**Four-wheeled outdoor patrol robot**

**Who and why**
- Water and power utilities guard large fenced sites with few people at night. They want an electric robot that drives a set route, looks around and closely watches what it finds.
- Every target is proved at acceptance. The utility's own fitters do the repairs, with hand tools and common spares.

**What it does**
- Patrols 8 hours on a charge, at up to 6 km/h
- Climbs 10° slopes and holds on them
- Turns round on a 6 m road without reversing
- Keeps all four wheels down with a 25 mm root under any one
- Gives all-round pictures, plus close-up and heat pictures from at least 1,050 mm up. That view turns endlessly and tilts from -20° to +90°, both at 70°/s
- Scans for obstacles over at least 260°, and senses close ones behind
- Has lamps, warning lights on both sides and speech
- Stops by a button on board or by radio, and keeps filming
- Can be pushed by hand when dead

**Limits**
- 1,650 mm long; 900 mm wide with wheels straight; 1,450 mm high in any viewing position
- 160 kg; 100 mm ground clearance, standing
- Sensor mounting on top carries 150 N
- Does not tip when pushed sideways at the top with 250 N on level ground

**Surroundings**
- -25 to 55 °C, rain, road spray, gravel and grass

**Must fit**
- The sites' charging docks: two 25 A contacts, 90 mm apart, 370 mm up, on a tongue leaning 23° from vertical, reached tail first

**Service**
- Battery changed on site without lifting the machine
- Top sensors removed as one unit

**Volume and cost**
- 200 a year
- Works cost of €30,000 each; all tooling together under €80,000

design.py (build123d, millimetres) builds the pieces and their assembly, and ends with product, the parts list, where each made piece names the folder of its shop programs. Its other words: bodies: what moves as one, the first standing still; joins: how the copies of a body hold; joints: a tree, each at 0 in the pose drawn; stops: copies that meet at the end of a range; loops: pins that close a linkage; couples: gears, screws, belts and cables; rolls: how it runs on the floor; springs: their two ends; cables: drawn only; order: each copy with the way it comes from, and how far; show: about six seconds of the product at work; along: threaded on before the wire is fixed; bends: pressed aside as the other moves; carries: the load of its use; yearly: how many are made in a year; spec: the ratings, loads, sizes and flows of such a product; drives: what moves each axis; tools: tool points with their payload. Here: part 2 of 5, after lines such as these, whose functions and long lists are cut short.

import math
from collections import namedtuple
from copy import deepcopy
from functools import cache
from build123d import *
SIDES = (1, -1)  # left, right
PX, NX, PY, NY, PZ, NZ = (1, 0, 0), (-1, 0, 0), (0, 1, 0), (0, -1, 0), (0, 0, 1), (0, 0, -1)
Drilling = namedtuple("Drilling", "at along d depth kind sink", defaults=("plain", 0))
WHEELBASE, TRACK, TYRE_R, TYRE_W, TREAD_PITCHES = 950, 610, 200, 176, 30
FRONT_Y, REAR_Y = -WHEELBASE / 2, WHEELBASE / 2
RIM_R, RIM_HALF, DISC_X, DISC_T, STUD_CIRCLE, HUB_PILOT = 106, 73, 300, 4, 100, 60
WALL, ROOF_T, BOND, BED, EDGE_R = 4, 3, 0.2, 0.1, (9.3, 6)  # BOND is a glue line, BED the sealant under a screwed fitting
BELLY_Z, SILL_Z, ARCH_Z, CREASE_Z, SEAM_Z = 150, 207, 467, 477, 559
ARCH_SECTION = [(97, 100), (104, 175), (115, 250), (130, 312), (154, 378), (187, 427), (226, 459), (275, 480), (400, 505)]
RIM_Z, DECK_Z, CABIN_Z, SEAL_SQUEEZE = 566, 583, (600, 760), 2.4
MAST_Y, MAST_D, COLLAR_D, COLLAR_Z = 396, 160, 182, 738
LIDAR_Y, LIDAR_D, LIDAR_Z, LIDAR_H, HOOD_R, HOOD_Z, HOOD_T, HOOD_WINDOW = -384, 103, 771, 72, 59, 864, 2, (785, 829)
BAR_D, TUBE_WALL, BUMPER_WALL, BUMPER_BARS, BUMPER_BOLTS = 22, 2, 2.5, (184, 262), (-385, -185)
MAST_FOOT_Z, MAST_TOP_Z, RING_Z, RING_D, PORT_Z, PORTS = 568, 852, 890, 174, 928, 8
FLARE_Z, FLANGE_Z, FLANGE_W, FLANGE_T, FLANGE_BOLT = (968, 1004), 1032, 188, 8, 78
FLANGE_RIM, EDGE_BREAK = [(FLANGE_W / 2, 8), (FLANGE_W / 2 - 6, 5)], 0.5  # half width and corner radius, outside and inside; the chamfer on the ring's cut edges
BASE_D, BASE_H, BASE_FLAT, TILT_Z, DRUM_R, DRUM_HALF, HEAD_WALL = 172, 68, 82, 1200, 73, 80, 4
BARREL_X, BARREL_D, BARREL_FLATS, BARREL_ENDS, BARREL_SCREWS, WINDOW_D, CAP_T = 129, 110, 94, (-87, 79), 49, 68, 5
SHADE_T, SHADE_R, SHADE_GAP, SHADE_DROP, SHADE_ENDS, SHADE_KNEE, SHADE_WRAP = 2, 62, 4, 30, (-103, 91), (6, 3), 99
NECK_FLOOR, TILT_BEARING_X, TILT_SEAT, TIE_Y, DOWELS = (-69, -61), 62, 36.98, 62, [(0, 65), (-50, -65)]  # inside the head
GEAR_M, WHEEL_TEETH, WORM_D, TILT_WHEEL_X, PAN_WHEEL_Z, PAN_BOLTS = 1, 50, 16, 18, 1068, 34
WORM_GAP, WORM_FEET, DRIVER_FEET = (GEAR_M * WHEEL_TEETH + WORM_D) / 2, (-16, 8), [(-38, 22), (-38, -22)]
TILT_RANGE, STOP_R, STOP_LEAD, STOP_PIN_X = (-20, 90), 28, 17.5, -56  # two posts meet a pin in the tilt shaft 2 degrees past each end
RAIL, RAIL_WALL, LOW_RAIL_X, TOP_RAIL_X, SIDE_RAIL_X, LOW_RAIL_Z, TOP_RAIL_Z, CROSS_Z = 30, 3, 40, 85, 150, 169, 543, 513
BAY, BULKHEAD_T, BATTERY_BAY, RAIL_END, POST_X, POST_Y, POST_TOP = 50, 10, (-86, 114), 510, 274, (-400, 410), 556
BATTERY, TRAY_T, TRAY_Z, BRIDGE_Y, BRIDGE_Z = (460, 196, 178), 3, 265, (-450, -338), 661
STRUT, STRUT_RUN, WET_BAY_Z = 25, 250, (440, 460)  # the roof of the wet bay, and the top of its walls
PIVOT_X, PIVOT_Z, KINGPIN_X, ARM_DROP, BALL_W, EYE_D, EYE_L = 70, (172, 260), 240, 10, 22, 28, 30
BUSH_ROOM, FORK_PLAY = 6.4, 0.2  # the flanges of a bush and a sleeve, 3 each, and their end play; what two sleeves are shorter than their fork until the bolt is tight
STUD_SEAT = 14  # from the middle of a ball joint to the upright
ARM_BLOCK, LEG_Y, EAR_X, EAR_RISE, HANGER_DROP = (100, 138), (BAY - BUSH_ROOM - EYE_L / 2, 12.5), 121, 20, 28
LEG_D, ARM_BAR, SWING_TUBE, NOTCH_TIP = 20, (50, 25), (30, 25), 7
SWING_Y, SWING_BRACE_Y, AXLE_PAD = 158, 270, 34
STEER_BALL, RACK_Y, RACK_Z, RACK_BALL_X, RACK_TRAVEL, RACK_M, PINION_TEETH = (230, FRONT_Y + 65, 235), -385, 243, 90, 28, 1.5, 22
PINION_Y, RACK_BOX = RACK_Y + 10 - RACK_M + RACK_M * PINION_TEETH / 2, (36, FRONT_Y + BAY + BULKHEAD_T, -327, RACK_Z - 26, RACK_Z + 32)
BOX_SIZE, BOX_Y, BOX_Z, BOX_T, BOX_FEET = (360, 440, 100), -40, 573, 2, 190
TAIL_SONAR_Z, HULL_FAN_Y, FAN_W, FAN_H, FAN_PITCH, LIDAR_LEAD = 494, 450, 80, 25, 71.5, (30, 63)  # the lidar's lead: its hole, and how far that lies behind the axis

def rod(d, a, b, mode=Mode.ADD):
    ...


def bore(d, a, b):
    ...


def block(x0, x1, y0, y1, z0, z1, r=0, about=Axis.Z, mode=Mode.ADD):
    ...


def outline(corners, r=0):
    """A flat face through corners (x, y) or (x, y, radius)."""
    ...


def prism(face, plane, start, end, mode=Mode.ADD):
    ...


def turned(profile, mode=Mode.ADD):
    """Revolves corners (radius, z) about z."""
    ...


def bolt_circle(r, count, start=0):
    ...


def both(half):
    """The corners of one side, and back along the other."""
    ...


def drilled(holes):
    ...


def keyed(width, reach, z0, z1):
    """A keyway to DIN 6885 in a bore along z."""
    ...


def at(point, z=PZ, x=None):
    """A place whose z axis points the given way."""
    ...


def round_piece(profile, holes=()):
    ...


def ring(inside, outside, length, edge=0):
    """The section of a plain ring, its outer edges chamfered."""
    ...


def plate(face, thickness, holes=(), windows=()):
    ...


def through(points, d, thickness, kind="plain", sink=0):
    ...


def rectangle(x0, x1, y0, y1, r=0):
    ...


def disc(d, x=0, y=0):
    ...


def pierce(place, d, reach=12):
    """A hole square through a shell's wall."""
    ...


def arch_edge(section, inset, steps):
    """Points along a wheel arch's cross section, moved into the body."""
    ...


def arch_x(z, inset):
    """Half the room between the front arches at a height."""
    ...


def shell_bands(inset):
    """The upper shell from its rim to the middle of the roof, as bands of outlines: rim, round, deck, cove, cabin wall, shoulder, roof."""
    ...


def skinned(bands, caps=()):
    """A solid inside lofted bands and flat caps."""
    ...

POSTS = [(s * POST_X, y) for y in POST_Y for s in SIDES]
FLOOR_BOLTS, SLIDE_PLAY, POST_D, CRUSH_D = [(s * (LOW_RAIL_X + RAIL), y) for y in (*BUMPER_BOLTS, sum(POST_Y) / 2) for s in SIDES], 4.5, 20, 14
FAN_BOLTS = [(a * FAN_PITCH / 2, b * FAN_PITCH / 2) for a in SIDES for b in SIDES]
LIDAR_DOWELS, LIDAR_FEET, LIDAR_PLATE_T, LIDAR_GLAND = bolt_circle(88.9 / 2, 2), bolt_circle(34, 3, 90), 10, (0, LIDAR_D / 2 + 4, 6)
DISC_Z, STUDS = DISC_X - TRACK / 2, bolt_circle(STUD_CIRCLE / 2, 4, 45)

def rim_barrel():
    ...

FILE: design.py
def make_rear_rim():
    with BuildPart() as piece:
        turned([(HUB_PILOT / 2 + 0.1, DISC_Z), (62, DISC_Z), (62, DISC_Z + DISC_T), (38, DISC_Z + DISC_T), (36, DISC_Z + 22), (HUB_PILOT / 2 + 0.1, DISC_Z + 22)])
        turned([(80, DISC_Z), (89, DISC_Z), (89, 10), (92, 26), (82, 24)])
        with Locations((0, 0, DISC_Z + 11)), PolarLocations(59, 12):
            Box(48, 4, 22)
        for x, y in bolt_circle(STUD_CIRCLE / 2, 4, 15) + bolt_circle(STUD_CIRCLE / 2, 4, 75):
            rod(13, (x, y, DISC_Z), (x, y, DISC_Z + 18))  # bosses between the spokes
        rim_barrel()
        drilled([Drilling((x, y, DISC_Z), PZ, 11, DISC_T) for x, y in STUDS])
    return piece.part


def make_hub_cap():
    return round_piece([(22, -4.4), (23.2, -4.4), (23.9, -3), (23.9, -2.4), (23.4, -2.1), (23.4, 0), (29, 0), (28, 18, 14), (0, 21), (0, 19.5), (22, 17, 9)])


# ================================================================ Mast and camera ring: z up from the floor, on the mast's axis
MAST_BOLTS, RING_BOLTS = [p for k, p in enumerate(bolt_circle(50, 8)) if k % 4], bolt_circle(72, 4, 22.5)
FLANGE_BOLTS = [(a * FLANGE_BOLT, b * FLANGE_BOLT) for a in SIDES for b in SIDES]
# The neck sits in the tube on a spigot with an O-ring, clocked by a dowel and held by four screws at the back. It comes off with ring and head,
# on one plug, and the upper shell then lifts over the plain tube
SPIGOT_D, SPIGOT_Z, SPIGOT_BORE, O_RING_Z, O_RING_CORD, RING_PILOT = 152.4, MAST_TOP_Z - 44, 136, (MAST_TOP_Z - 9, MAST_TOP_Z - 5), 3, 129.8
O_RING_ROOT, MAST_BORE, MAST_TUBE_Z = SPIGOT_D - 4.6, SPIGOT_D + 0.1, MAST_FOOT_Z + 10
MAST_NECK = [(SPIGOT_BORE / 2, SPIGOT_Z), (SPIGOT_D / 2 - 1, SPIGOT_Z), (SPIGOT_D / 2, SPIGOT_Z + 2), (SPIGOT_D / 2, O_RING_Z[0]), *((O_RING_ROOT / 2, z) for z in O_RING_Z), (SPIGOT_D / 2, O_RING_Z[1]),
             (SPIGOT_D / 2, MAST_TOP_Z), (MAST_D / 2, MAST_TOP_Z), (RING_D / 2, RING_Z - 14), (RING_D / 2, RING_Z - 1.5), (RING_D / 2 - 1.5, RING_Z), (65.5, RING_Z), (65, RING_Z - 0.5),
             (65, RING_Z - 20), (SPIGOT_BORE / 2, RING_Z - 23)]
MAST_TUBE = [(MAST_D / 2 - 4, MAST_TUBE_Z), (MAST_D / 2, MAST_TUBE_Z), (MAST_D / 2, MAST_TOP_Z), (MAST_BORE / 2 + 1, MAST_TOP_Z), (MAST_BORE / 2, MAST_TOP_Z - 3),
             (MAST_BORE / 2, SPIGOT_Z - 3), (MAST_D / 2 - 4, SPIGOT_Z - 4)]
NECK_SCREWS = [Rot(0, 0, s * 30) * at((0, MAST_D / 2, z), PY) for s in SIDES for z in (SPIGOT_Z + 8, SPIGOT_Z + 27)]
NECK_DOWEL, NECK_SLOT, STRAP_SCREWS = at((0, MAST_D / 2 - 0.2, SPIGOT_Z + 4), NY), (4.05, 8), bolt_circle(71.5, 2)  # the slot: wide, deep
MAST_DOWELS = bolt_circle(44, 2)  # in the foot
MAST_TUBE_HOLES = [*(pierce(p, 6.6, 1) for p in NECK_SCREWS), Drilling((0, MAST_D / 2, NECK_DOWEL.position.Z), NY, 4, 6, "ream")]
MAST_NECK_HOLES = [*(Drilling((x, y, RING_Z), NZ, 6, 14, "tap") for x, y in RING_BOLTS), *(Drilling((x, y, SPIGOT_Z), PZ, 3, 7, "tap") for x, y in STRAP_SCREWS),
                   *(pierce(p * Pos(0, 0, (SPIGOT_D - MAST_D) / 2), 6, 0)._replace(depth=9, kind="tap through") for p in NECK_SCREWS)]
RING_HOLES = [*(Drilling((x * (RING_D + 1) / 2, y * (RING_D + 1) / 2, PORT_Z), (-x, -y, 0), 24.5, 11, sink=35) for x, y in bolt_circle(1, PORTS)),
              *(Drilling((x, y, RING_Z + 8), NZ, 6.6, 9) for x, y in RING_BOLTS), *(Drilling((x, y, FLANGE_Z - FLANGE_T), NZ, 6.6, 12) for x, y in FLANGE_BOLTS)]


def mast_foot():
    return disc(MAST_D), 10, through(MAST_BOLTS, 8.4, 10) + through(MAST_DOWELS, 4, 10, "ream"), [disc(70)]


def make_mast_foot():
    return plate(*mast_foot())


def make_mast_tube():
    return round_piece(MAST_TUBE, MAST_TUBE_HOLES)


def make_mast_neck():
    with BuildPart() as piece:
        turned(MAST_NECK)
        block(-NECK_SLOT[0] / 2, NECK_SLOT[0] / 2, 0, MAST_D / 2, SPIGOT_Z, SPIGOT_Z + NECK_SLOT[1], mode=Mode.SUBTRACT)
        drilled(MAST_NECK_HOLES)
    return piece.part


def make_neck_o_ring():
    with BuildPart() as piece:
        Torus((O_RING_ROOT + O_RING_CORD) / 2, O_RING_CORD / 2)
    return piece.part


def socket_strap():
    return (rectangle(-80, 80, -17, 17) & disc(SPIGOT_D - 1.4)).face(), 2, through(STRAP_SCREWS, 3.4, 2), [disc(20.4)]


def make_socket_strap():
    return plate(*socket_strap())


def flare_section(radius, half, corner, blend, z):
    """An outline between a circle (blend 0) and a square with round corners (blend 1)."""
    tip = half - corner * (1 - math.sqrt(0.5))
    square = [(half, corner - half), (half, 0), (half, half - corner), (tip, tip), (half - corner, half)]
    points = [Vector(p).normalized() * radius * (1 - blend) + Vector(p) * blend + Vector(0, 0, z) for p in square]
    side = Edge.make_line(points[0], points[2]) if blend == 1 else Edge.make_three_point_arc(*points[:3])
    return Wire([e.rotate(Axis.Z, a) for a in (0, 90, 180, 270) for e in (side, Edge.make_three_point_arc(*points[2:]))])


def flare(radius, half, corner, bottom, lift):
    low, high = (z + lift for z in FLARE_Z)
    sections = [flare_section(radius + out, half, corner, b, z) for out, b, z in ((-0.5, 0, low), (1, 0.04, low + 7), (2, 0.15, low + 13), (0, 1, high))]
    with BuildPart() as body:
        add(Solid.make_loft(sections, ruled=True))
        rod(2 * radius, (0, 0, bottom), (0, 0, low + 10))
        extrude(Face(sections[-1]), FLANGE_Z - high, dir=PZ)
    return body.part


def ring_outside(stock=0):
    with BuildPart() as body:
        add(flare(RING_D / 2, *FLANGE_RIM[0], RING_Z - stock, 0))
        rod(RING_PILOT + 2 * stock, (0, 0, RING_Z), (0, 0, RING_Z - 4))  # pilot
        for x, y in FLANGE_BOLTS:
            bore(18, (x, y, RING_Z), (x, y, FLANGE_Z - FLANGE_T - 8))
    return body.part


def ring_inside():
    with BuildPart() as room:
        add(flare(RING_D / 2 - 8, *FLANGE_RIM[1], RING_Z + 8, 4))
        fillet(room.edges().sort_by(Axis.Z)[0], 1.5)
        rod(116, (0, 0, RING_Z - 4), (0, 0, RING_Z + 8))
        for x, y in FLANGE_BOLTS:
            cx, cy = x + math.copysign(6, x), y + math.copysign(6, y)
            block(cx - 20, cx + 20, cy - 20, cy + 20, FLARE_Z[0], FLANGE_Z - FLANGE_T, 14, mode=Mode.SUBTRACT)
    return room.part


def make_camera_ring():
    with BuildPart() as piece:
        add(ring_outside())
        add(ring_inside(), mode=Mode.SUBTRACT)
        foot = piece.faces().filter_by(Plane.XY).sort_by_distance((RING_D / 2, 0, RING_Z))[0]
        chamfer([*piece.edges().group_by(Axis.Z)[-1], *foot.outer_wire().edges()], EDGE_BREAK)
        drilled(RING_HOLES)
    return piece.part


PORT_R, CAMERA_FLAT, SADDLE_Z = RING_D / 2 - 5.5, 11, -8


def make_ring_camera():
    """Its thread has a flat on top, along x."""
    with BuildPart() as piece:
        turned([(0, -36), (10.5, -36), (10.5, -15), (12, -15), (12, 0.52), (13.48, 2), (9, 2), (8, 0.5), (0, 1.5)])
        block(CAMERA_FLAT, 13, -8, 8, -15, -1, mode=Mode.SUBTRACT)
    return piece.part


def make_camera_saddle():
    """It lies in the curve of the ring, seats the camera's nut and holds the camera upright by its flat"""
    with BuildPart() as piece:
        prism(disc(34) - (disc(24.4) & rectangle(-13, CAMERA_FLAT + 0.1, -13, 13)), Plane.XY, SADDLE_Z, 0)
        rod(RING_D - 16, (-20, 0, -PORT_R), (20, 0, -PORT_R), Mode.INTERSECT)
    return piece.part


# ================================================================ Head housings
BASE_SCREWS, CEILING, PAN_SEAT = bolt_circle(BASE_D / 2 - 4, 4, 30), BASE_H - 10, 41.98 / 2  # bearings 6806 in 42 N7
HEAD_BASE = [(BASE_D / 2 - 8, 0), (BASE_D / 2, 0), (BASE_D / 2, BASE_H - 1), (BASE_D / 2 - 1, BASE_H), (27, BASE_H), (27, CEILING + 33), (21.5, CEILING + 33), (PAN_SEAT, CEILING + 32.5),
             (PAN_SEAT, CEILING + 20), (19.5, CEILING + 20), (19.5, CEILING + 7), (PAN_SEAT, CEILING + 7), (PAN_SEAT, CEILING + 0.5), (21.5, CEILING), (BASE_D / 2 - 8, CEILING)]
VENT_AT, MOTOR_RELIEF = (-BASE_FLAT, 0, 22), (26, 46, -50)  # a scallop for the corner of the pan motor: diameter, x, y
HEAD_BASE_HOLES = [*(Drilling((x, y, 0), PZ, 4, 9.5, "tap") for x, y in BASE_SCREWS), Drilling(VENT_AT, PX, 8, 5, "tap through", 9),
                   *(Drilling((WORM_GAP + 15.5, -u, CEILING), PZ, 4, 7.1, "tap") for u in WORM_FEET)]


def make_head_base():
    with BuildPart() as piece:
        turned(HEAD_BASE)
        block(-BASE_D, -BASE_FLAT, -BASE_D, BASE_D, 0, BASE_H, mode=Mode.SUBTRACT)
        prism(disc(*MOTOR_RELIEF), Plane.XY, 0, CEILING, Mode.SUBTRACT)
        drilled(HEAD_BASE_HOLES)
    return piece.part


NECK_FOOT = FLANGE_Z + BASE_H + 2 - TILT_Z
TILT_STOPS = [bolt_circle(STOP_R, 1, s * STOP_LEAD - angle)[0] for s, angle in zip(SIDES, TILT_RANGE)]


def half_outside(side):
    """Half of the T housing; its origin is where the pan and tilt axes cross."""
    with BuildPart() as body:
        rod(2 * DRUM_R - 1, (0, 0, NECK_FOOT), (0, 0, 0))
        split(bisect_by=Plane.YZ, keep=Keep.TOP if side > 0 else Keep.BOTTOM)
        add(at((0, 0, 0), (side, 0, 0), PZ) * round_piece([(0, 0), (DRUM_R - 0.3, 0), (DRUM_R, 0.8), (DRUM_R, DRUM_HALF, 2), (0, DRUM_HALF)]))
    return body.part


def half_inside(side):
    depth, r = DRUM_HALF - 5, DRUM_R - HEAD_WALL
    with BuildPart() as room:
        rod(2 * r - 1, (0, 0, NECK_FOOT), (0, 0, 0))
        split(bisect_by=Plane.YZ, keep=Keep.TOP if side > 0 else Keep.BOTTOM)
        add(at((0, 0, 0), (side, 0, 0), PZ) * round_piece([(0, 0), (r, 0), (r, depth, 3), (0, depth)]))
        block(-80, 80, -80, 80, *NECK_FLOOR, mode=Mode.SUBTRACT)
        bosses = [(47, TILT_BEARING_X, 0, 0), *((15, 0, s * (TIE_Y + 1), 0) for s in SIDES), *((11, 0, y, z) for y, z in DOWELS)]
        bosses += [(11, TILT_WHEEL_X + 12, WORM_GAP + 15.5, -u) for u in WORM_FEET] if side > 0 else [(d, TILT_BEARING_X, y, z) for d, feet in ((9, DRIVER_FEET), (12, TILT_STOPS)) for y, z in feet]
        for d, x, y, z in bosses:
            bore(d, (side * x, y, z), (side * DRUM_HALF, y, z))
        for web in (rectangle(-5.5, 5.5, DOWELS[0][1], DRUM_R), *(rectangle(s * (TIE_Y + 1), s * DRUM_R, -7.5, 7.5) for s in SIDES)):
            prism(web, Plane.YZ, -DRUM_HALF, DRUM_HALF, Mode.SUBTRACT)
        rod(31, (0, 0, 0), (side * DRUM_HALF, 0, 0))
        prism(disc(24) & rectangle(min(0, side * 20), max(0, side * 20), -20, 20), Plane.XY, *NECK_FLOOR)
    return room.part


def half_holes(side):
    way = (side, 0, 0)
    common = [*(Drilling((0, y, z), way, 4, 9, "ream") for y, z in DOWELS), *(Drilling((x, y, NECK_FLOOR[0]), PZ, 5, 8, "tap through") for x, y in bolt_circle(PAN_BOLTS, 4, 45) if x * side > 0)]
    if side > 0:
        return [*common, *(Drilling((0, s * TIE_Y, 0), way, 4, 12, "tap") for s in SIDES), *(Drilling((TILT_WHEEL_X + 12, WORM_GAP + 15.5, -u), way, 4, 8, "tap") for u in WORM_FEET)]
    return [*common, *(Drilling((-DRUM_HALF, s * TIE_Y, 0), PX, 8, DRUM_HALF - 20, "flat") for s in SIDES), *(Drilling((0, s * TIE_Y, 0), way, 4.5, 21) for s in SIDES),
            *(Drilling((-TILT_BEARING_X, y, z), way, 3, 7, "tap") for y, z in DRIVER_FEET), *(Drilling((-TILT_BEARING_X, y, z), way, 4, 8, "tap") for y, z in TILT_STOPS)]


def head_half(side):
    with BuildPart() as piece:
        add(half_outside(side))
        add(half_inside(side), mode=Mode.SUBTRACT)
        bore(33, (side * TILT_BEARING_X, 0, 0), (side * DRUM_HALF, 0, 0))  # lip seal 25 x 33 x 4
        drilled([Drilling((side * TILT_BEARING_X, 0, 0), (side, 0, 0), TILT_SEAT, 7, sink=TILT_SEAT + 1), *half_holes(side)])  # bearing 6805, 37 N7
    return piece.part


def make_left_half():
    return head_half(1)


def make_right_half():
    return head_half(-1)


# ================================================================ Barrels: z is the line of sight, -x lies toward the drum
CAP_SCREWS, SHAFT_SCREWS = bolt_circle(BARREL_SCREWS, 6, 30), bolt_circle(8.75, 4, 45)
SHAFT_DOWEL, SHAFT_PILOT = 8.75, Drilling((-BARREL_FLATS / 2, 0, 0), PX, 25, 2)  # the tilt shaft's end centres the barrel, and a dowel levels it
DOWEL_SLOT = (3, SHAFT_DOWEL - 0.3, SHAFT_DOWEL + 0.3)  # width, from, to: it points at the shaft's axis, so the dowel bears only on its flanks
BEZEL_SEAT = Drilling((0, 0, CAP_T), NZ, WINDOW_D + 0.4, 3)
BARREL_HOLES = [*(Drilling((x, y, z), way, 3, 7, "tap") for z, way in zip(BARREL_ENDS, (PZ, NZ)) for x, y in CAP_SCREWS),
                Drilling((BARREL_FLATS / 2, 0, 0), NX, 26, 8), Drilling((-BARREL_FLATS / 2, 0, 0), PX, 10, 8),  # driver's way, cable way
                *(Drilling((-BARREL_FLATS / 2, y, z), PX, 4.5, 8) for y, z in SHAFT_SCREWS)]


def barrel_face():
    return (disc(BARREL_D) & rectangle(-BARREL_FLATS / 2, BARREL_FLATS / 2, -60, 60)).face()


def barrel_bore():
    return (disc(BARREL_D - 22) & rectangle(6 - BARREL_FLATS / 2, BARREL_FLATS / 2 - 6, -60, 60)).face()


def make_barrel():
    width, start, end = DOWEL_SLOT
    with BuildPart() as piece:
        prism(barrel_face() - barrel_bore(), Plane.XY, *BARREL_ENDS)
        drilled([SHAFT_PILOT, *BARREL_HOLES])
        with BuildSketch(Plane(SHAFT_PILOT.at, x_dir=PZ, z_dir=PX)):
            SlotCenterPoint(((start + end) / 2, 0), (end, 0), width)
        extrude(amount=8, mode=Mode.SUBTRACT)
    return piece.part


def barrel_gasket():
    return barrel_face(), 1, through(CAP_SCREWS, 3.4, 1), [barrel_bore()]


def make_barrel_gasket():
    return plate(*barrel_gasket())


def make_bezel():
    return plate(barrel_face(), CAP_T, [*through(CAP_SCREWS, 3.4, CAP_T), BEZEL_SEAT], [disc(WINDOW_D - 8)])


def make_window():
    return plate(disc(WINDOW_D), 3)


def shade_knee():
    """The angle of the sunshade's first bend, and the height at which it starts."""
    r, flat = SHADE_KNEE
    reach, x = math.hypot(SHADE_R - r, flat), BARREL_FLATS / 2 + SHADE_GAP - r
    return math.degrees(math.acos(x / reach) + math.atan2(flat, SHADE_R - r)), math.sqrt(reach ** 2 - x ** 2)


def make_sunshade():
    (knee, rise), x, half = shade_knee(), BARREL_FLATS / 2 + SHADE_GAP, (SHADE_ENDS[1] - SHADE_ENDS[0]) / 2
    with BuildPart() as piece:
        with BuildSketch():
            with BuildLine():
                tips = []
                for t in (0, SHADE_T):
                    side = Line((x + t, -SHADE_DROP), (x + t, rise))
                    bend = JernArc(side @ 1, side % 1, SHADE_KNEE[0] + t, knee)
                    flat = Line(bend @ 1, bend @ 1 + bend % 1 * SHADE_KNEE[1])
                    tips.append(JernArc(flat @ 1, flat % 1, SHADE_R + t, SHADE_WRAP) @ 1)
                Line(*tips)
                Line((x, -SHADE_DROP), (x + SHADE_T, -SHADE_DROP))
            make_face()
        extrude(amount=half, both=True)
    return piece.part


# ================================================================ Frame, welded aluminium
FLOOR_Z, DECK_RAIL_Z, BATTERY_Y, LOW_RAIL_TOP = BELLY_Z + WALL, TOP_RAIL_Z + RAIL / 2, sum(BATTERY_BAY) / 2, LOW_RAIL_Z + RAIL / 2
BACK_Y = BATTERY_BAY[1] + BULKHEAD_T
RAILS = {"Low rail": BACK_Y - RACK_BOX[1], "Top rail": RAIL_END - FRONT_Y + BAY + BULKHEAD_T, "Side rail": BATTERY_BAY[1] - BATTERY_BAY[0], "Cross tube": 2 * POST_X + 34}
BOX_MOUNTS = [(s * TOP_RAIL_X, e * BOX_FEET) for s in SIDES for e in SIDES]
BRIDGE_FEET = (BRIDGE_Y[0] + 14, BRIDGE_Y[1] - 14)
RAIL_NUT_Y = (*BRIDGE_FEET, BOX_Y - BOX_FEET, BOX_Y + BOX_FEET)
TOP_RAIL_HOLES = [Drilling((0, RAIL / 2, RAIL_END - y), NY, 7, RAIL_WALL) for y in RAIL_NUT_Y]
CROSS_TUBE_HOLES = [Drilling((0, RAIL / 2, z), NY, 20.2, RAIL) for z in (17, 17 + 2 * POST_X)]
RACK_BOLTS, NUT_PLATE_Z = [(s * 26, RACK_Z + z) for s in SIDES for z in (-17, 22)], sum(PIVOT_Z) / 2
BATTERY_BOLTS = [(a * (BATTERY[0] / 2 + 13), b * 70) for a in SIDES for b in SIDES]
POWER_UNITS = {"Drive controller": ((-45, 455), (140, 90, 45)), "Charge relay": ((70, 475), (64, 46, 60)), "Fuse holder": ((76, 420), (76, 34, 32)),
               "Contactor": ((125, 368), (46, 64, 60)), "Second contactor": ((125, 300), (46, 64, 60))}  # place (x, z), size


def unit_feet(size):
    return [(s * (size[0] / 2 - 9), s * (size[1] / 2 - 9)) for s in SIDES] if size[1] < 60 else [(a * (size[0] / 2 - 9), b * (size[1] / 2 - 9)) for a in SIDES for b in SIDES]


def feet_of(units):
    return [(x + a, y + b) for (x, y), size in units.values() for a, b in unit_feet(size)]


def box_section(w, h, wall):
    return rectangle(-w / 2, w / 2, -h / 2, h / 2) - rectangle(wall - w / 2, w / 2 - wall, wall - h / 2, h / 2 - wall)


def rail(name, holes=()):
    return plate(box_section(RAIL, RAIL, RAIL_WALL), RAILS[name], holes)


def make_low_rail():
    return rail("Low rail")


def make_top_rail():
    return rail("Top rail", TOP_RAIL_HOLES)


def make_rear_strut():
    """It props a top rail at 45 degrees, under the rear dampers and the mast."""
    half = STRUT_RUN / math.sqrt(2)
    with BuildPart() as piece:
        prism(box_section(STRUT, STRUT, TUBE_WALL), Plane.XY, -half - STRUT, half + STRUT)
        for e in SIDES:
            split(bisect_by=Plane((0, 0, e * half), z_dir=(-1, 0, e)), keep=Keep.BOTTOM)
    return piece.part


def make_side_rail():
    return rail("Side rail")


def make_cross_tube():
    return rail("Cross tube", CROSS_TUBE_HOLES)


# A laser-cut plate is (outline, thickness, holes, windows). The bulkheads' x and y are the robot's x and z.
def rail_seat():
    a, b, z = TOP_RAIL_X + RAIL / 2 + 0.2, TOP_RAIL_X - RAIL / 2 - 0.2, TOP_RAIL_Z - RAIL / 2
    return [(a + 14, TOP_RAIL_Z, 4), (a, TOP_RAIL_Z), (a, z), (b, z), (b, TOP_RAIL_Z)]

def front_bulkhead():
    face = outline(both([(86, FLOOR_Z + 3, 8), (86, 290, 60), (TOP_RAIL_X + RAIL / 2 + 14.2, 470, 60), *rail_seat()]))
    holes = through([(s * PIVOT_X, z) for s in SIDES for z in PIVOT_Z], 10.5, BULKHEAD_T) + through(RACK_BOLTS + [(s * PIVOT_X, NUT_PLATE_Z) for s in SIDES], 6.6, BULKHEAD_T)
    return face, BULKHEAD_T, holes, [outline(both([(54, 290), (72, WET_BAY_Z[0] - 10)]), 18), rectangle(-56, 56, WET_BAY_Z[1] + 4, 500, 16), *(disc(24, s * TOP_RAIL_X, TOP_RAIL_Z - RAIL / 2 - HANGER_DROP) for s in SIDES)]


def battery_bulkhead(windows, holes):
    a, b, z = LOW_RAIL_X - RAIL / 2 - 0.2, LOW_RAIL_X + RAIL / 2 + 0.2, FLOOR_Z + 2
    face = outline(both([(a, z), (a, LOW_RAIL_TOP), (b, LOW_RAIL_TOP), (b, z), (186, z, 6), (186, 240, 40), (130, 500, 40), *rail_seat()]))
    return face, BULKHEAD_T, holes, windows


def middle_bulkhead():
    return battery_bulkhead([outline(both([(140, 280), (94, 498)]), 16)], [])


def rear_bulkhead():
    return battery_bulkhead([rectangle(-58, 58, 280, 392, 16)], [Drilling((x, z, 0), PZ, 4.5, BULKHEAD_T, sink=9) for x, z in feet_of(POWER_UNITS)])


def splash_plate():
    return outline(both([(160, 268), (120, 465)]), 6), 1, [], []  # keeps the front tyres' spray out of the battery bay


def baffle(foot, windows):
    """Rubber from arch to arch on a front bulkhead. With the bay roof, the two shut off the wet bay into which wishbones and dampers pass; it drains through the belly."""
    edge = [(p.X, p.Y) for p in arch_edge(ARCH_SECTION, WALL, 30)]
    ends = [(arch_x(z, WALL), z) for z in (foot + 6, WET_BAY_Z[1] - 3)]
    side = [(ends[0][0] - 6, foot), ends[0], *(p for p in edge if ends[0][1] + 5 < p[1] < ends[1][1] - 5), ends[1], (ends[1][0], WET_BAY_Z[1])]
    return outline(both(side)), 3, [], windows


def front_baffle():
    return baffle(FLOOR_Z + 1, [disc(23, s * PIVOT_X, z) for s in SIDES for z in PIVOT_Z])


def rear_baffle():
    return baffle(RACK_BOX[4] + 3, [])


def nut_plate():
    holes = through([(0, z) for z in PIVOT_Z], 10, 8, "tap through") + through([(0, NUT_PLATE_Z)], 6, 8, "tap through")
    return rectangle(-11, 11, PIVOT_Z[0] - 12, PIVOT_Z[1] + 12, 4), 8, holes, []


def ear(width, reach, thickness):
    face = (rectangle(-width / 2, width / 2, 0, reach) + disc(width, 0, reach)).face()
    return face, thickness, through([(0, reach)], 10.5, thickness), []


def damper_hanger():
    return ear(28, HANGER_DROP, 8)


def pivot_lug():
    return ear(34, SWING_Y - BACK_Y, 8)


def mast_plate():
    return rectangle(-96, 96, -96, 96, 8), 10, through(MAST_BOLTS, 8, 10, "tap through") + through(MAST_DOWELS, 4, 10, "ream"), [disc(70)]


def make_front_bulkhead():
    return plate(*front_bulkhead())


def make_middle_bulkhead():
    return plate(*middle_bulkhead())


def make_rear_bulkhead():
    return plate(*rear_bulkhead())


def make_splash_plate():
    return plate(*splash_plate())


def make_front_baffle():
    return plate(*front_baffle())


def make_rear_baffle():
    return plate(*rear_baffle())


def make_nut_plate():
    return plate(*nut_plate())


def make_damper_hanger():
    return plate(*damper_hanger())


def make_pivot_lug():
    return plate(*pivot_lug())


def make_mast_plate():
    return plate(*mast_plate())


FLOOR_BLOCK_HOLES, POST_L = through([(0, 0)], 8, RAIL, "tap through"), POST_TOP - ARCH_Z
BODY_POST = ring(10, POST_D, POST_L)  # through the wheel arch, which lies on a washer under it


def make_floor_block():
    return plate(rectangle(-RAIL / 2, RAIL / 2, -RAIL / 2, RAIL / 2), RAIL, FLOOR_BLOCK_HOLES)


def make_body_post():
    return round_piece(BODY_POST)


@cache
def shell_boss(k):
    """A block that is bonded under the deck, over a body post."""
    x, y = POSTS[k]
    with BuildPart() as piece:
        rod(36, (x, y, RIM_Z + 2), (x, y, 640))
        bands = shell_bands(ROOF_T + BOND)
        add(skinned(bands, (bands[0][0], bands[-1][-1])), mode=Mode.INTERSECT)
        rod(26, (x, y, POST_TOP), (x, y, RIM_Z + 3))
        bore(7, (x, y, POST_TOP), (x, y, POST_TOP + 13))
    return piece.part


def make_front_left_boss():
    return shell_boss(0)


def make_front_right_boss():
    return shell_boss(1)


def make_rear_left_boss():
    return shell_boss(2)


def make_rear_right_boss():
    return shell_boss(3)


# ================================================================ Folded sheet
# A folded strip is (corners of its underside in x and z, thickness, its span in y, holes); the inside radius is one thickness.
def turns(path):
    """1 where a folded strip bends up, -1 where it bends down."""
    return [int(math.copysign(1, (Vector(b) - Vector(a)).cross(Vector(c) - Vector(b)).Z)) for a, b, c in zip(path, path[1:], path[2:])]


def folded_section(path, t):
    ups = [Vector(PZ).cross((Vector(b) - Vector(a)).normalized()) * t for a, b in zip(path, path[1:])]
    lifts, bends = [ups[0], *(a + b for a, b in zip(ups, ups[1:])), ups[-1]], [0, *turns(path), 0]
    under = [(x, z, t * (1.5 + b / 2) * abs(b)) for (x, z), b in zip(path, bends)]
    over = [(x + up.X, z + up.Y, t * (1.5 - b / 2) * abs(b)) for (x, z), b, up in zip(path, bends, lifts)]
    return outline(under + over[::-1])


def folded(path, t, span, holes):
    with BuildPart() as piece:
        prism(folded_section(path, t), Plane.XZ, -span[1], -span[0])
        if holes:
            drilled(holes)
    return piece.part


def channel(width, height):
    return [(-width / 2, height), (-width / 2, 0), (width / 2, 0), (width / 2, height)]


BAY_L, BRIDGE_H, BRIDGE_X = RAILS["Side rail"], BRIDGE_Z - DECK_RAIL_Z - 3, TOP_RAIL_X - 19
VISOR_CAMERA_FEET, CAMERA_FEET, SLED_FEET = [(s * 12, -438) for s in SIDES], (52, 102), (-12, 12)
BATTERY_TRAY = channel(BAY_L, 26), TRAY_T, (-265, 325), [*through([(y, x) for x, y in BATTERY_BOLTS], 9, TRAY_T), *through([(0, x) for x in (-150, 0, 150)], 110, TRAY_T)]
LIDAR_BRIDGE = ([(-100, -BRIDGE_H), (-BRIDGE_X, -BRIDGE_H), (-BRIDGE_X, 0), (BRIDGE_X, 0), (BRIDGE_X, -BRIDGE_H), (100, -BRIDGE_H)], 3, BRIDGE_Y,
                [*(Drilling((s * (TOP_RAIL_X + 0.5), y, -BRIDGE_H), PZ, 6.5, 3) for s in SIDES for y in BRIDGE_FEET), *through(VISOR_CAMERA_FEET, 4.5, 3),
                 *through([(x, LIDAR_Y + y) for x, y in LIDAR_FEET], 5.5, 3), *through([(0, LIDAR_Y)], 30, 3)])
CAMERA_SLED = [(0, 34), (0, 0), (116, 0)], 2, (-22, 22), [*through([(x, 0) for x in CAMERA_FEET], 3.4, 2), *(Drilling((0, y, 22), PX, 3.4, 2) for y in SLED_FEET)]


def bay_roof():
    """The dampers pass through it, and the body's air leaves round them."""
    (top, foot), z, t = damper_ends(1, True), WET_BAY_Z[0], 1.5
    x, half = round(top.X + (foot.X - top.X) * (top.Z - z) / (top.Z - foot.Z)), round(arch_x(z, WALL + 2))
    return channel(2 * (BAY - BOND), WET_BAY_Z[1] - z), t, (-half, half), through([(0, s * x) for s in SIDES], 64, t)


def make_bay_roof():
    return folded(*bay_roof())


def make_battery_tray():
    return folded(*BATTERY_TRAY)


def make_lidar_bridge():
    return folded(*LIDAR_BRIDGE)


def make_camera_sled():
    return folded(*CAMERA_SLED)


# The three hot units stand in a row, their base plates screwed through the floor to the heat sink, with paste on both sides
HOT_UNITS = {"Navigation computer": ((0, -115), (130, 170, 55)), "Video computer": ((0, 25), (130, 100, 50)), "Converter": ((0, 140), (70, 120, 35))}
COOL_UNITS = {"Ethernet switch": ((-125, -90), (70, 150, 30)), "Safety relay": ((122, 10), (90, 24, 70)), "Inertial unit": ((125, -110), (44, 44, 22)), "Fuse strip": ((-120, 80), (44, 114, 30)),
              "Motor fuse": ((-130, 158), (50, 24, 24))}
BOX_UNITS = {**HOT_UNITS, **COOL_UNITS}
LID_UNITS = {"Radio router": ((70, 20), (96, 70, 24)), "Satellite receiver": ((-70, 20), (96, 70, 24)), "Stop receiver": ((80, -120), (96, 70, 24))}
MAST_UNITS = {"Camera hub": ((0, 50), (70, 40, 20))}
UNITS = {**POWER_UNITS, **BOX_UNITS, **LID_UNITS, **MAST_UNITS}
BOARD_AT, BOARD_SIZE, BOARD_Z = (115, 125), (110, 80), 10
BOARD_FEET = [(a * (BOARD_SIZE[0] / 2 - 5), b * (BOARD_SIZE[1] / 2 - 5)) for a in SIDES for b in SIDES]
# Each lead has a keyed header of its own on the vehicle board: (x, y) of its first pin, and its turn
BOARD_PLUGS = {"supply": (-40, -29, 0), "right flank": (-28, -29, 0), "left flank": (-9, -29, 0), "right nose": (10, -29, 0), "left nose": (27, -29, 0), "enable": (49, -16, 90),
               "steering": (49, -2, 90), "navigation": (49, 11, 90), "drive": (34, 29, 0), "mast": (21, 29, 0)}
SOCKET_X, SOCKET_Z, LID_SCREW_Y, LID_SCREW_DROP = [33 * (k - 4.5) for k in range(10)], 66, (-150, 150), 10
# The sealed box breathes through a membrane vent in its left wall, so that heat and cold neither lift the lid nor draw water past its gasket
BOX_VENT = Drilling((BOX_SIZE[0] / 2, -55, BOX_SIZE[2] / 2), NX, 20.4, BOX_T)
# A pan is (width, length, height, holes).
CONTROL_BOX = (*BOX_SIZE, [*through(BOX_MOUNTS, 5.5, BOX_T), *through(feet_of(BOX_UNITS), 4.5, BOX_T), *through([(BOARD_AT[0] + x, BOARD_AT[1] + y) for x, y in BOARD_FEET], 4.2, BOX_T),
                           *(Drilling((x, s * BOX_SIZE[1] / 2, SOCKET_Z), (0, -s, 0), 20.4, BOX_T) for s in SIDES for x in SOCKET_X), BOX_VENT,
                           *(Drilling((s * BOX_SIZE[0] / 2, y, BOX_SIZE[2] - LID_SCREW_DROP), (-s, 0, 0), 5.4, BOX_T) for s in SIDES for y in LID_SCREW_Y)])
LID_W = BOX_SIZE[0] + 2 * BOX_T + 0.2
BOX_LID = (LID_W, BOX_SIZE[1] + 2 * BOX_T + 1, 22, [*through([(-x, y) for x, y in feet_of(LID_UNITS)], 4.5, BOX_T),
                                                   *(Drilling((s * LID_W / 2, y, LID_SCREW_DROP + 2 + BOX_T), (-s, 0, 0), 5, BOX_T) for s in SIDES for y in LID_SCREW_Y)])


def pan(width, length, height, holes):
    """Four flanges folded up from a floor; the long ones lap the corners."""
    t, x, y = BOX_T, width / 2, length / 2
    with BuildPart() as piece:
        prism(folded_section(channel(width, height), t), Plane.XZ, 2 * t - y, y - 2 * t)
        prism(folded_section(channel(length, height), t), Plane.YZ, 2 * t - x, x - 2 * t)
        for x0 in (-x, x - t):
            block(x0, x0 + t, -y, y, 3 * t, height)
        for y0 in (-y, y - t):
            block(t + 0.4 - x, x - t - 0.4, y0, y0 + t, 3 * t, height)
        drilled(holes)
    return piece.part


def make_control_box():
    return pan(*CONTROL_BOX)


def make_box_lid():
    return pan(*BOX_LID)


def make_corner_seal():
    """A bead of sealant down a corner of the box, which also fills the bend relief."""
    t = BOX_T
    with BuildPart() as piece:
        block(-2 * t, 0, -2 * t, 0, 0, 3 * t)
        prism(outline([(-t, -t), (-t - 6, -t), (-t, -t - 6)]), Plane.XY, 2 * t, BOX_SIZE[2] - 1)
    return piece.part


# 0.23 m2 of fins in the fan's air hold the sealed box's 75 W to 10 K over the air in the body
SINK_W, SINK_L, SINK_H, SINK_BASE, FIN_T, FIN_X, SINK_FAN_Y = 126, 410, 25, 4, 2, (10, 20, 49, 62), 54
SINK_HOLES = [*(Drilling((x, 0, y), PY, 4.5, SINK_BASE) for x, y in feet_of(HOT_UNITS)), *(Drilling((x, SINK_H, SINK_FAN_Y + y), NY, 4, 12, "tap") for x, y in FAN_BOLTS)]


def sink_section():
    """The base lies on y = 0 and the fins point along y; two thick ones take the fan's screws."""
    face = rectangle(-SINK_W / 2, SINK_W / 2, 0, SINK_BASE)
    for x, t in both([(0, FIN_T), (FAN_PITCH / 2, 8), *((x, FIN_T) for x in FIN_X)]):
        face += rectangle(x - t / 2, x + t / 2, 0, SINK_H)
    return face.face()


def make_heat_sink():
    with BuildPart() as piece:
        prism(sink_section(), Plane.XY, -SINK_L / 2, SINK_L / 2)
        drilled(SINK_HOLES)
    return piece.part


def fan(spigot=0):
    """Frame, hub, a finger guard on each face, and the spigot that holds a filter; the blades are left out"""
    half = FAN_W / 2
    with BuildPart() as piece:
        block(-half, half, -half, half, 0, FAN_H, 4)
        if spigot:
            rod(FAN_W - 4.4, (0, 0, 0), (0, 0, -spigot))
        bore(FAN_W - 8, (0, 0, -spigot), (0, 0, FAN_H))
        rod(32, (0, 0, 0), (0, 0, FAN_H))
        for z in (0, FAN_H - 2):
            block(-half, half, -2, 2, z, z + 2)
            block(-2, 2, -half, half, z, z + 2)
            for d in (44, 58):
                prism(disc(d + 3) - disc(d), Plane.XY, z, z + 2)
        drilled(through(FAN_BOLTS, 4.5, FAN_H))
    return piece.part


def lid_gasket():
    x, y = BOX_SIZE[0] / 2 - 0.6, BOX_SIZE[1] / 2 - 0.3
    return rectangle(-x, x, -y, y, 2), 3, [], [rectangle(10 - x, x - 10, 10 - y, y - 10, 4)]  # squeezed to 2


def make_lid_gasket():
    return plate(*lid_gasket())


def make_vehicle_board():
    x, y = (v / 2 for v in BOARD_SIZE)
    return plate(rectangle(-x, x, -y, y), 1.6, through(BOARD_FEET, 3.2, 1.6))


# ================================================================ Wishbones: the pivot is y, the arm runs along x.
PIVOT_EYE = [(10.5, 0), (EYE_D / 2, 0), (EYE_D / 2, EYE_L), (10.5, EYE_L), (10, EYE_L - 0.5), (10, 0.5)]
# Two flanged sleeves meet in each pivot. Its bolt is drawn to 35 N m, 17.5 kN: 40 MPa under a flange and 77 under a washer, on seats that are masked from the powder and greased
LONG_SLEEVE, SHORT_SLEEVE = ([(5.1, 0), (12.7, 0), (13, 0.3), (13, 3), (7.5, 3), (6.975, 3.5), (6.975, length - 0.3), (6.675, length), (5.1, length)]
                             for length in (BAY - FORK_PLAY / 2, EYE_L / 2 + BUSH_ROOM - FORK_PLAY / 2))
LEG_ANGLE, LEG_L = math.degrees(math.atan2(LEG_Y[0] - LEG_Y[1], ARM_BLOCK[0])), math.hypot(LEG_Y[0] - LEG_Y[1], ARM_BLOCK[0])
LEG_WAY = Vector(math.cos(math.radians(LEG_ANGLE)), 0, -math.sin(math.radians(LEG_ANGLE)))
LEG_NOTCH = [Drilling(tuple(LEG_WAY * -20), tuple(LEG_WAY), EYE_D, 40)]
ARM_BLOCK_L = ARM_BLOCK[1] - ARM_BLOCK[0]
ARM_BLOCK_HOLES = [Drilling((0, 0, ARM_BLOCK_L), NZ, 16, 23, "tap")]


def make_pivot_eye():
    return round_piece(PIVOT_EYE)


def make_pivot_bush():
    return round_piece([(7, -11), (9.6, -11), (10.03, -10.5), (10.03, 0), (13, 0), (13, 3), (7.5, 3), (7, 2.5)])


def make_long_sleeve():
    return round_piece(LONG_SLEEVE)


def make_short_sleeve():
    return round_piece(SHORT_SLEEVE)


def make_wishbone_leg():
    with BuildPart() as piece:
        prism(disc(LEG_D) - disc(LEG_D - 2 * TUBE_WALL), Plane.XY, NOTCH_TIP, LEG_L + 10)
        split(bisect_by=Plane((0, 0, LEG_L), z_dir=(-LEG_WAY.Z, 0, LEG_WAY.X)), keep=Keep.BOTTOM)
        drilled(LEG_NOTCH)
    return piece.part


def make_wishbone_block():
    return plate(rectangle(*(s * v / 2 for v in ARM_BAR for s in (-1, 1))), ARM_BLOCK_L, ARM_BLOCK_HOLES)


def damper_ear():
    return ear(26, EAR_RISE, 4)


def make_damper_ear():
    return plate(*damper_ear())


def make_ball_joint():
    """A forged socket, closed behind the ball, on an M16 shank."""
    with BuildPart() as piece:
        turned([(0, -14), (15, -14, 5), (15, 5), (0, 5)])
        rod(16, (-12, 0, 0), (-52, 0, 0))
        Sphere(11.04, mode=Mode.SUBTRACT)
    return piece.part


def make_ball_stud():
    with BuildPart() as piece:
        Sphere(11)
        rod(13, (0, 0, 0), (0, 0, STUD_SEAT))
        prism(hexagon(17), Plane.XY, STUD_SEAT - 4, STUD_SEAT)
        rod(12, (0, 0, STUD_SEAT), (0, 0, STUD_SEAT + 12))
    return piece.part


def make_rod_end():
    with BuildPart() as piece:
        Cylinder(14, 10.5)
        rod(10, (-12, 0, 0), (-48, 0, 0))
        Sphere(10.54, mode=Mode.SUBTRACT)
    return piece.part


def make_rod_end_ball():
    with BuildPart() as piece:
        Sphere(10.5)
        Cylinder(6.5, BALL_W)
        Cylinder(5.05, BALL_W, mode=Mode.SUBTRACT)
    return piece.part


# ================================================================ Knuckles and hubs
UPRIGHT_W, UPRIGHT_Z = 28, (PIVOT_Z[0] - ARM_DROP + STUD_SEAT - TYRE_R, PIVOT_Z[1] - ARM_DROP - STUD_SEAT - TYRE_R)
UPRIGHT_HOLES = [Drilling((0, 0, UPRIGHT_Z[0]), PZ, 12, 15, "tap"), Drilling((0, 0, UPRIGHT_Z[1]), NZ, 12, 15, "tap"), Drilling((UPRIGHT_W / 2, 0, 0), NX, 20, UPRIGHT_W, "ream")]
HUB_Z, BEARING_Z, STUB_ROOT = (-45, 6), (-45, -13), KINGPIN_X + UPRIGHT_W / 2 - TRACK / 2  # along the wheel's axis, from its middle
STUB_AXLE = [(0, STUB_ROOT - UPRIGHT_W - 3), (9.2, STUB_ROOT - UPRIGHT_W - 3), (9.98, STUB_ROOT - UPRIGHT_W - 2), (9.98, STUB_ROOT), (13.5, STUB_ROOT), (13.5, HUB_Z[0]), (9.99, HUB_Z[0]),
             (9.99, -0.5), (9.2, 0.5), (6, 0.5), (6, 19), (5, 20), (0, 20)]  # bearings 6204, nut M12
BEARING_SPACER = ring(20.2, 27, BEARING_Z[1] - BEARING_Z[0] - 14, 0.5)
HUB_SEAT = 46.98 / 2  # 47 N7
CAP_GROOVE = [(HUB_SEAT, 4), (24.1, 4), (24.1, 2), (HUB_SEAT, 2)]
HUB_OUTSIDE = [(HUB_PILOT / 2 - 1, HUB_Z[0]), (HUB_PILOT / 2, HUB_Z[0] + 1), (HUB_PILOT / 2, DISC_Z - 14), (HUB_PILOT / 2 + 3, DISC_Z - 11), (62, DISC_Z - 11), (62, DISC_Z),
               (HUB_PILOT / 2, DISC_Z), (HUB_PILOT / 2, HUB_Z[1] - 1), (HUB_PILOT / 2 - 1, HUB_Z[1]), (24, HUB_Z[1]), (HUB_SEAT, HUB_Z[1] - 0.5), *CAP_GROOVE]  # rim: 4 x M10 on a 100 circle
FRONT_HUB = [*HUB_OUTSIDE, (HUB_SEAT, BEARING_Z[1]), (20.5, BEARING_Z[1]), (20.5, BEARING_Z[0] + 14), (HUB_SEAT, BEARING_Z[0] + 14), (HUB_SEAT, HUB_Z[0] + 0.5), (24, HUB_Z[0])]
REAR_HUB = [*HUB_OUTSIDE, (HUB_SEAT, 1), (10, 1), (10, HUB_Z[0] + 0.8), (10.8, HUB_Z[0])]
HUB_HOLES = [Drilling((x, y, DISC_Z), NZ, 10, 11, "tap through") for x, y in STUDS]
TIE_WAY = Vector(STEER_BALL) - Vector(RACK_BALL_X, RACK_Y, RACK_Z)
TIE_L, TIE_SKEW, TIE_END = TIE_WAY.length, TIE_WAY.get_angle(Vector(PX)), 33
TIE_TUBE, TIE_FLATS, HUB_KEYWAY = 46, 17, (6, 12.8)
TIE_HOLES = [Drilling((0, 0, z), way, 10, 20, "tap") for z, way in ((0, PZ), (TIE_TUBE, NZ))]


def make_upright():
    with BuildPart() as piece:
        block(-UPRIGHT_W / 2, UPRIGHT_W / 2, -UPRIGHT_W / 2, UPRIGHT_W / 2, *UPRIGHT_Z)
        drilled(UPRIGHT_HOLES)
    return piece.part


def steering_arm():
    x, y, root = STEER_BALL[0] - KINGPIN_X, STEER_BALL[1] - FRONT_Y, UPRIGHT_W / 2
    return outline([(-root, root), (root - 2, root), (x + 12, y + 13, 11), (x - 15, y + 13, 11)]), 12, through([(x, y)], 10, 12, "tap through"), []


def make_steering_arm():
    return plate(*steering_arm())


def make_stub_axle():
    return round_piece(STUB_AXLE)


def make_bearing_spacer():
    return round_piece(BEARING_SPACER)


def make_front_hub():
    return round_piece(FRONT_HUB, HUB_HOLES)


def make_rear_hub():
    with BuildPart() as piece:
        turned(REAR_HUB)
        keyed(*HUB_KEYWAY, *HUB_Z)
        drilled(HUB_HOLES)
    return piece.part


def make_tie_rod():
    return plate(hexagon(TIE_FLATS), TIE_TUBE, TIE_HOLES)


# ================================================================ Steering rack
# It runs in grease between two bellows. The tie rods' ball joints lie on its axis, and their sockets are its stops
BUSH_COLLAR, RACK_GAPS, BACKLASH = 9, 8, 0.1
BUSH_BORE, RACK_FLAT = 20.1, 9  # the bore closes by 0.03 as the bush is pressed in; a flat along the rack's top lets the air pass from one bellows to the other
RACK_HALF = RACK_BOX[0] + BUSH_COLLAR + RACK_TRAVEL
RACK_HOLES = [Drilling((s * RACK_HALF, 0, 0), (-s, 0, 0), 12, 19, "tap") for s in SIDES]
RACK_BUSH = [(BUSH_BORE / 2, -16), (11.6, -16), (12.025, -15.5), (12.025, 0), (15, 0), (15, BUSH_COLLAR - 0.5), (14.5, BUSH_COLLAR), (10.5, BUSH_COLLAR), (BUSH_BORE / 2, BUSH_COLLAR - 0.5)]
SERVO_BOLTS = bolt_circle(35, 4, 45)  # 60 mm servo flange: 50 pilot, 70 circle
RACK_TOP_HOLES = [Drilling((x, PINION_Y + y, RACK_BOX[4]), NZ, 5, 12, "tap") for x, y in SERVO_BOLTS]
RACK_SIDE_HOLES = [*(Drilling((x, RACK_BOX[1], z), PY, 6, 12, "tap") for x, z in RACK_BOLTS), Drilling((RACK_BOX[0], RACK_Y, RACK_Z), NX, 24, 2 * RACK_BOX[0], "ream")]
PINION_W, PINION_Z, PINION_TIP, PINION_KEYWAY, PINION_ROOM, SERVO_PILOT = 24, RACK_Z - 10, RACK_M * (PINION_TEETH / 2 + 1), (5, 9.3), 40, 50
PINION_HUB = [(7, -8), (12, -8), (12.505, -7.5), (12.505, -1), (14, -1), (14, 0)]  # bearing 6805
PINION_HOLE = Drilling((0, 0, PINION_W), NZ, 14, PINION_W, sink=15)  # the servo's shaft, and its lead-in
PINION_BLANK = [*PINION_HUB, (PINION_TIP, 0), (PINION_TIP, PINION_W), (PINION_HOLE.sink / 2, PINION_W), (PINION_HOLE.d / 2, PINION_W - (PINION_HOLE.sink - PINION_HOLE.d) / 2)]
# The housing is open under the bearing, so that an anvil backs its inner ring while the pinion is pressed in. A sealing cap then shuts the grease in
SEALING_CAP_D, SEALING_CAP_H = 32, 5  # end cover EC 32 x 5, in 32 H8
PINION_BORES = [(PINION_ROOM, PINION_Z - 1), (TILT_SEAT, PINION_Z - 8)]  # across, floor
ANVIL_WAY = Drilling((0, PINION_Y, RACK_BOX[3]), PZ, SEALING_CAP_D, PINION_BORES[1][1] - RACK_BOX[3], sink=SEALING_CAP_D + 1)


def gear_face(module, teeth, backlash=BACKLASH, shift=0, addendum=1):
    """Involute teeth, 20 degrees, their profile shifted outward by shift; the first points along x."""
    pitch, alpha = module * teeth / 2, math.radians(20)
    base, root, tip = pitch * math.cos(alpha), pitch - 1.25 * module + shift, pitch + addendum * module
    involute = lambda a: math.tan(a) - a
    half = lambda r: (math.pi * module / 2 + 2 * shift * math.tan(alpha) - backlash) / (2 * pitch) + involute(alpha) - involute(math.acos(min(base / r, 1)))
    radii, edges = [max(base, root) + (tip - max(base, root)) * f for f in (0, 0.45, 1)], []
    for k in range(teeth):
        spot = lambda r, s, n=k: Vector(r, 0).rotate(Axis.Z, math.degrees(2 * math.pi * n / teeth + s * half(r)))
        for s in SIDES:
            edges.append(Edge.make_three_point_arc(*(spot(r, s) for r in radii)))
            if base > root:
                edges.append(Edge.make_line(spot(root, s), spot(base, s)))
        edges += [Edge.make_line(spot(tip, -1), spot(tip, 1)), Edge.make_line(spot(root, 1), spot(root, -1, k + 1))]
    return Face(Wire(edges))


def tooth_gap(module, middle, pitch_line, backlash=BACKLASH):
    """The gap between two teeth of a rack or worm, as corners (along, up)."""
    wide = lambda up: (math.pi * module / 2 + backlash) / 2 + up * math.tan(math.radians(20))
    return [(middle + x, pitch_line + up) for x, up in both([(wide(u), u) for u in (-1.25 * module, 1.2 * module)])]


def make_rack():
    with BuildPart() as piece:
        rod(20, (-RACK_HALF, 0, 0), (RACK_HALF, 0, 0))
        split(bisect_by=Plane.XY.offset(RACK_FLAT), keep=Keep.BOTTOM)
        add([Solid.extrude(Pos(0, 0, -11) * outline(tooth_gap(RACK_M, k * math.pi * RACK_M, 10 - RACK_M)), (0, 0, 22)) for k in range(-RACK_GAPS, RACK_GAPS + 1)], mode=Mode.SUBTRACT)
        drilled(RACK_HOLES)
    return piece.part


def make_pinion():
    with BuildPart() as piece:
        extrude(gear_face(RACK_M, PINION_TEETH), PINION_W, dir=PZ)
        drilled([PINION_HOLE])
        turned([*PINION_HUB, (7, 0)])
        keyed(*PINION_KEYWAY, PINION_HUB[0][1], PINION_W)
    return piece.part


def make_rack_housing():
    half, front, back, bottom, top = RACK_BOX
    with BuildPart() as piece:
        block(-half, half, front, back, bottom, top, 4)
        drilled([Drilling((0, PINION_Y, top), NZ, SERVO_PILOT, 4, sink=SERVO_PILOT + 1)])
        for d, z in PINION_BORES:
            bore(d, (0, PINION_Y, top), (0, PINION_Y, z))
        drilled([ANVIL_WAY, *RACK_TOP_HOLES, *RACK_SIDE_HOLES])
    return piece.part


def make_sealing_cap():
    """A steel cup in a rubber skin, which is 0.2 larger than its bore."""
    r, high = SEALING_CAP_D / 2 + 0.1, SEALING_CAP_H
    return round_piece([(0, 0), (r, 0), (r, high - 1), (r - 0.4, high), (r - 1.5, high), (r - 1.5, 1.5), (0, 1.5)])


def make_rack_bush():
    return round_piece(RACK_BUSH)


SOCKET_BACK, BOOT_CUFFS = RACK_HALF - RACK_BALL_X, (RACK_BOX[0] + 1 - RACK_BALL_X, 48)  # from the inner ball


def make_axial_joint():
    with BuildPart() as piece:
        turned([(0, SOCKET_BACK - 16), (5, SOCKET_BACK - 16), (6, SOCKET_BACK - 15), (6, SOCKET_BACK), (13, SOCKET_BACK), (13, 3), (11, 5), (0, 5)])
        block(-12, 12, -14, 14, -40, 10, mode=Mode.INTERSECT)
        Sphere(9.04, mode=Mode.SUBTRACT)
    return piece.part


def make_axial_stud():
    with BuildPart() as piece:
        Sphere(9)
        rod(10, (0, 0, 0), (0, 0, 80))
    return piece.part


def make_rack_boot():
    """Bellows from the bush's collar over the ball joint, and on along the tie rod."""
    big, small = BOOT_CUFFS
    inboard = [(14.9, big), *((14.9 + 4.6 * (k % 2), big + 8 + 4.25 * k) for k in range(9)), (14.9, -5)]
    outboard = [(9, 5), *((9 + 8 * (k % 2), 17 + 3.5 * k) for k in range(8)), (4.9, small - 1), (4.9, small + 8)]
    with BuildPart() as piece:
        for wall, mode in ((1.5, Mode.ADD), (0, Mode.SUBTRACT)):
            Sphere(17 + wall, rotation=(90, 0, 0), mode=mode)
            for folds, skew in ((inboard, 0), (outboard, TIE_SKEW)):
                section = outline([(0, folds[0][1]), *((r + wall, z) for r, z in folds), (0, folds[-1][1])])
                add(Rot(0, skew, 0) * Solid.revolve(Plane.XZ * section, 360, Axis.Z), mode=mode)
    return piece.part


def boot_clamp(d):
    with BuildPart() as piece:
        turned(ring(d, d + 1.2, 7))
        block(-3, 3, d / 2 + 0.1, d / 2 + 3, 0, 7)
    return piece.part


def make_steering_servo():
    with BuildPart() as piece:
        block(-31, 31, -31, 31, 0, 10, 5)
        turned([(8.6, -3), (24.98, -3), (24.98, 0), (29, 0), (29, 78), (0, 78), (0, 20), (8.6, 20)])
        block(-20, 20, -20, 20, 78, 190, 4)
        bore(17.2, (0, 0, -3), (0, 0, 20))
        drilled(through(SERVO_BOLTS, 5.5, 10))
    return piece.part


def make_servo_shaft():
    with BuildPart() as piece:
        turned([(0, -41.5), (6.99, -41.5), (6.99, -18), (8.55, -18), (8.55, 19.9), (0, 19.9)])
        block(4, 8, -2.49, 2.49, -39, -21, mode=Mode.SUBTRACT)  # keyway 5 P9
    return piece.part


def parallel_key(width, length):
    return plate(rectangle(0, width, -width / 2, width / 2), length)


# ================================================================ Swing frame, rear axle and dampers
SWING_L, BRACE_L = REAR_Y - AXLE_PAD - 8 - SWING_Y, 2 * SIDE_RAIL_X - 30
SWING_NOTCH, PAD_BOLTS = [Drilling((-20, 0, 0), PX, EYE_D, 40)], [(a * 24, b * 21) for a in SIDES for b in SIDES]
AXLE_HOLES = [Drilling((s * SIDE_RAIL_X + x, -AXLE_PAD, z), PY, 8, 14, "tap") for s in SIDES for x, z in PAD_BOLTS]
MOTOR_AT, BRACE_VENT = (-50, -98, 25), [Drilling((0, SWING_TUBE[1] / 2, BRACE_L / 2), NY, 4, TUBE_WALL)]


def make_swing_arm():
    with BuildPart() as piece:
        prism(box_section(*SWING_TUBE, TUBE_WALL), Plane.XY, NOTCH_TIP, SWING_L)
        drilled(SWING_NOTCH)
    return piece.part


def make_swing_brace():
    return plate(box_section(*SWING_TUBE, TUBE_WALL), BRACE_L, BRACE_VENT)


def axle_plate():
    return rectangle(-36, 36, -33, 33, 8), 8, through(PAD_BOLTS, 9, 8), [disc(10)]


def make_axle_plate():
    return plate(*axle_plate())


def make_transaxle():
    x, y, z = MOTOR_AT
    with BuildPart() as piece:
        add(at((0, 0, 0), PX) * round_piece([(0, -254), (30, -254), (30, -222), (24, -218), (24, -116), (68, x - 55, 5), (68, x, 5), (44, x), (40, x + 45), (24, x + 70), (24, 218), (30, 222), (30, 254), (0, 254)]))
        with BuildSketch(Plane.YZ.offset(x - 52)):
            SlotCenterPoint((y / 2, z / 2), (y, z), 108)
        extrude(amount=52)
        for s in SIDES:
            block(s * SIDE_RAIL_X - 33, s * SIDE_RAIL_X + 33, -AXLE_PAD, -8, -30, 30)
            bore(28.1, (s * 254, 0, 0), (x - 10 + s * 10, 0, 0))
        drilled(AXLE_HOLES)
    return piece.part


def half_shaft(side):
    inner = side * (MOTOR_AT[0] - 10) + 10.1 - TRACK / 2
    with BuildPart() as piece:
        turned([(0, inner), (14, inner), (14, HUB_Z[0]), (9.99, HUB_Z[0]), (9.99, -0.5), *STUB_AXLE[-5:]])
        block(6.5, 11, -2.99, 2.99, -38, -6, mode=Mode.SUBTRACT)  # keyway 6 P9
    return piece.part


def make_drive_motor():
    fins = [c for z in range(14, 104, 12) for c in ((50, z), (45, z), (45, z + 6), (50, z + 6))]
    return round_piece([(0, 0), (50, 0), *fins, (50, 120, 4), (0, 120)])


# The brake's hand release is reached from under the tail. Swung over, its cam lifts the armature and rests in a detent, and a switch blocks the drive
RELEASE, RELEASE_SWING, RELEASE_LEVER = at((0, 52, 21), PY, PX), 25, (190, 14, 4)


def make_motor_brake():
    _, width, t = RELEASE_LEVER
    with BuildPart() as piece:
        turned([(0, 0), (44, 0), (44, 34, 3), (0, 34)])
        prism(rectangle(-12, 25, -13, 20.5, 2), Plane(RELEASE), -20, 0)
        prism(disc(8), Plane(RELEASE), 0, t + 0.2)
        prism(disc(14), Plane(RELEASE), t + 0.2, t + 2.2)
        for angle, side in ((0, -1), (RELEASE_SWING, 1)):
            prism(Rot(0, 0, angle) * disc(5, 20, side * (width + 5) / 2), Plane(RELEASE), 0, t)
    return piece.part


def make_brake_lever():
    length, width, t = RELEASE_LEVER
    with BuildPart() as piece:
        extrude(disc(20) + rectangle(0, length, -width / 2, width / 2) + disc(28, length) - disc(8.1), t, dir=PZ)
    return piece.part


def make_motor_encoder():
    return round_piece([(0, 0), (26, 0), (26, 16, 3), (0, 16)])
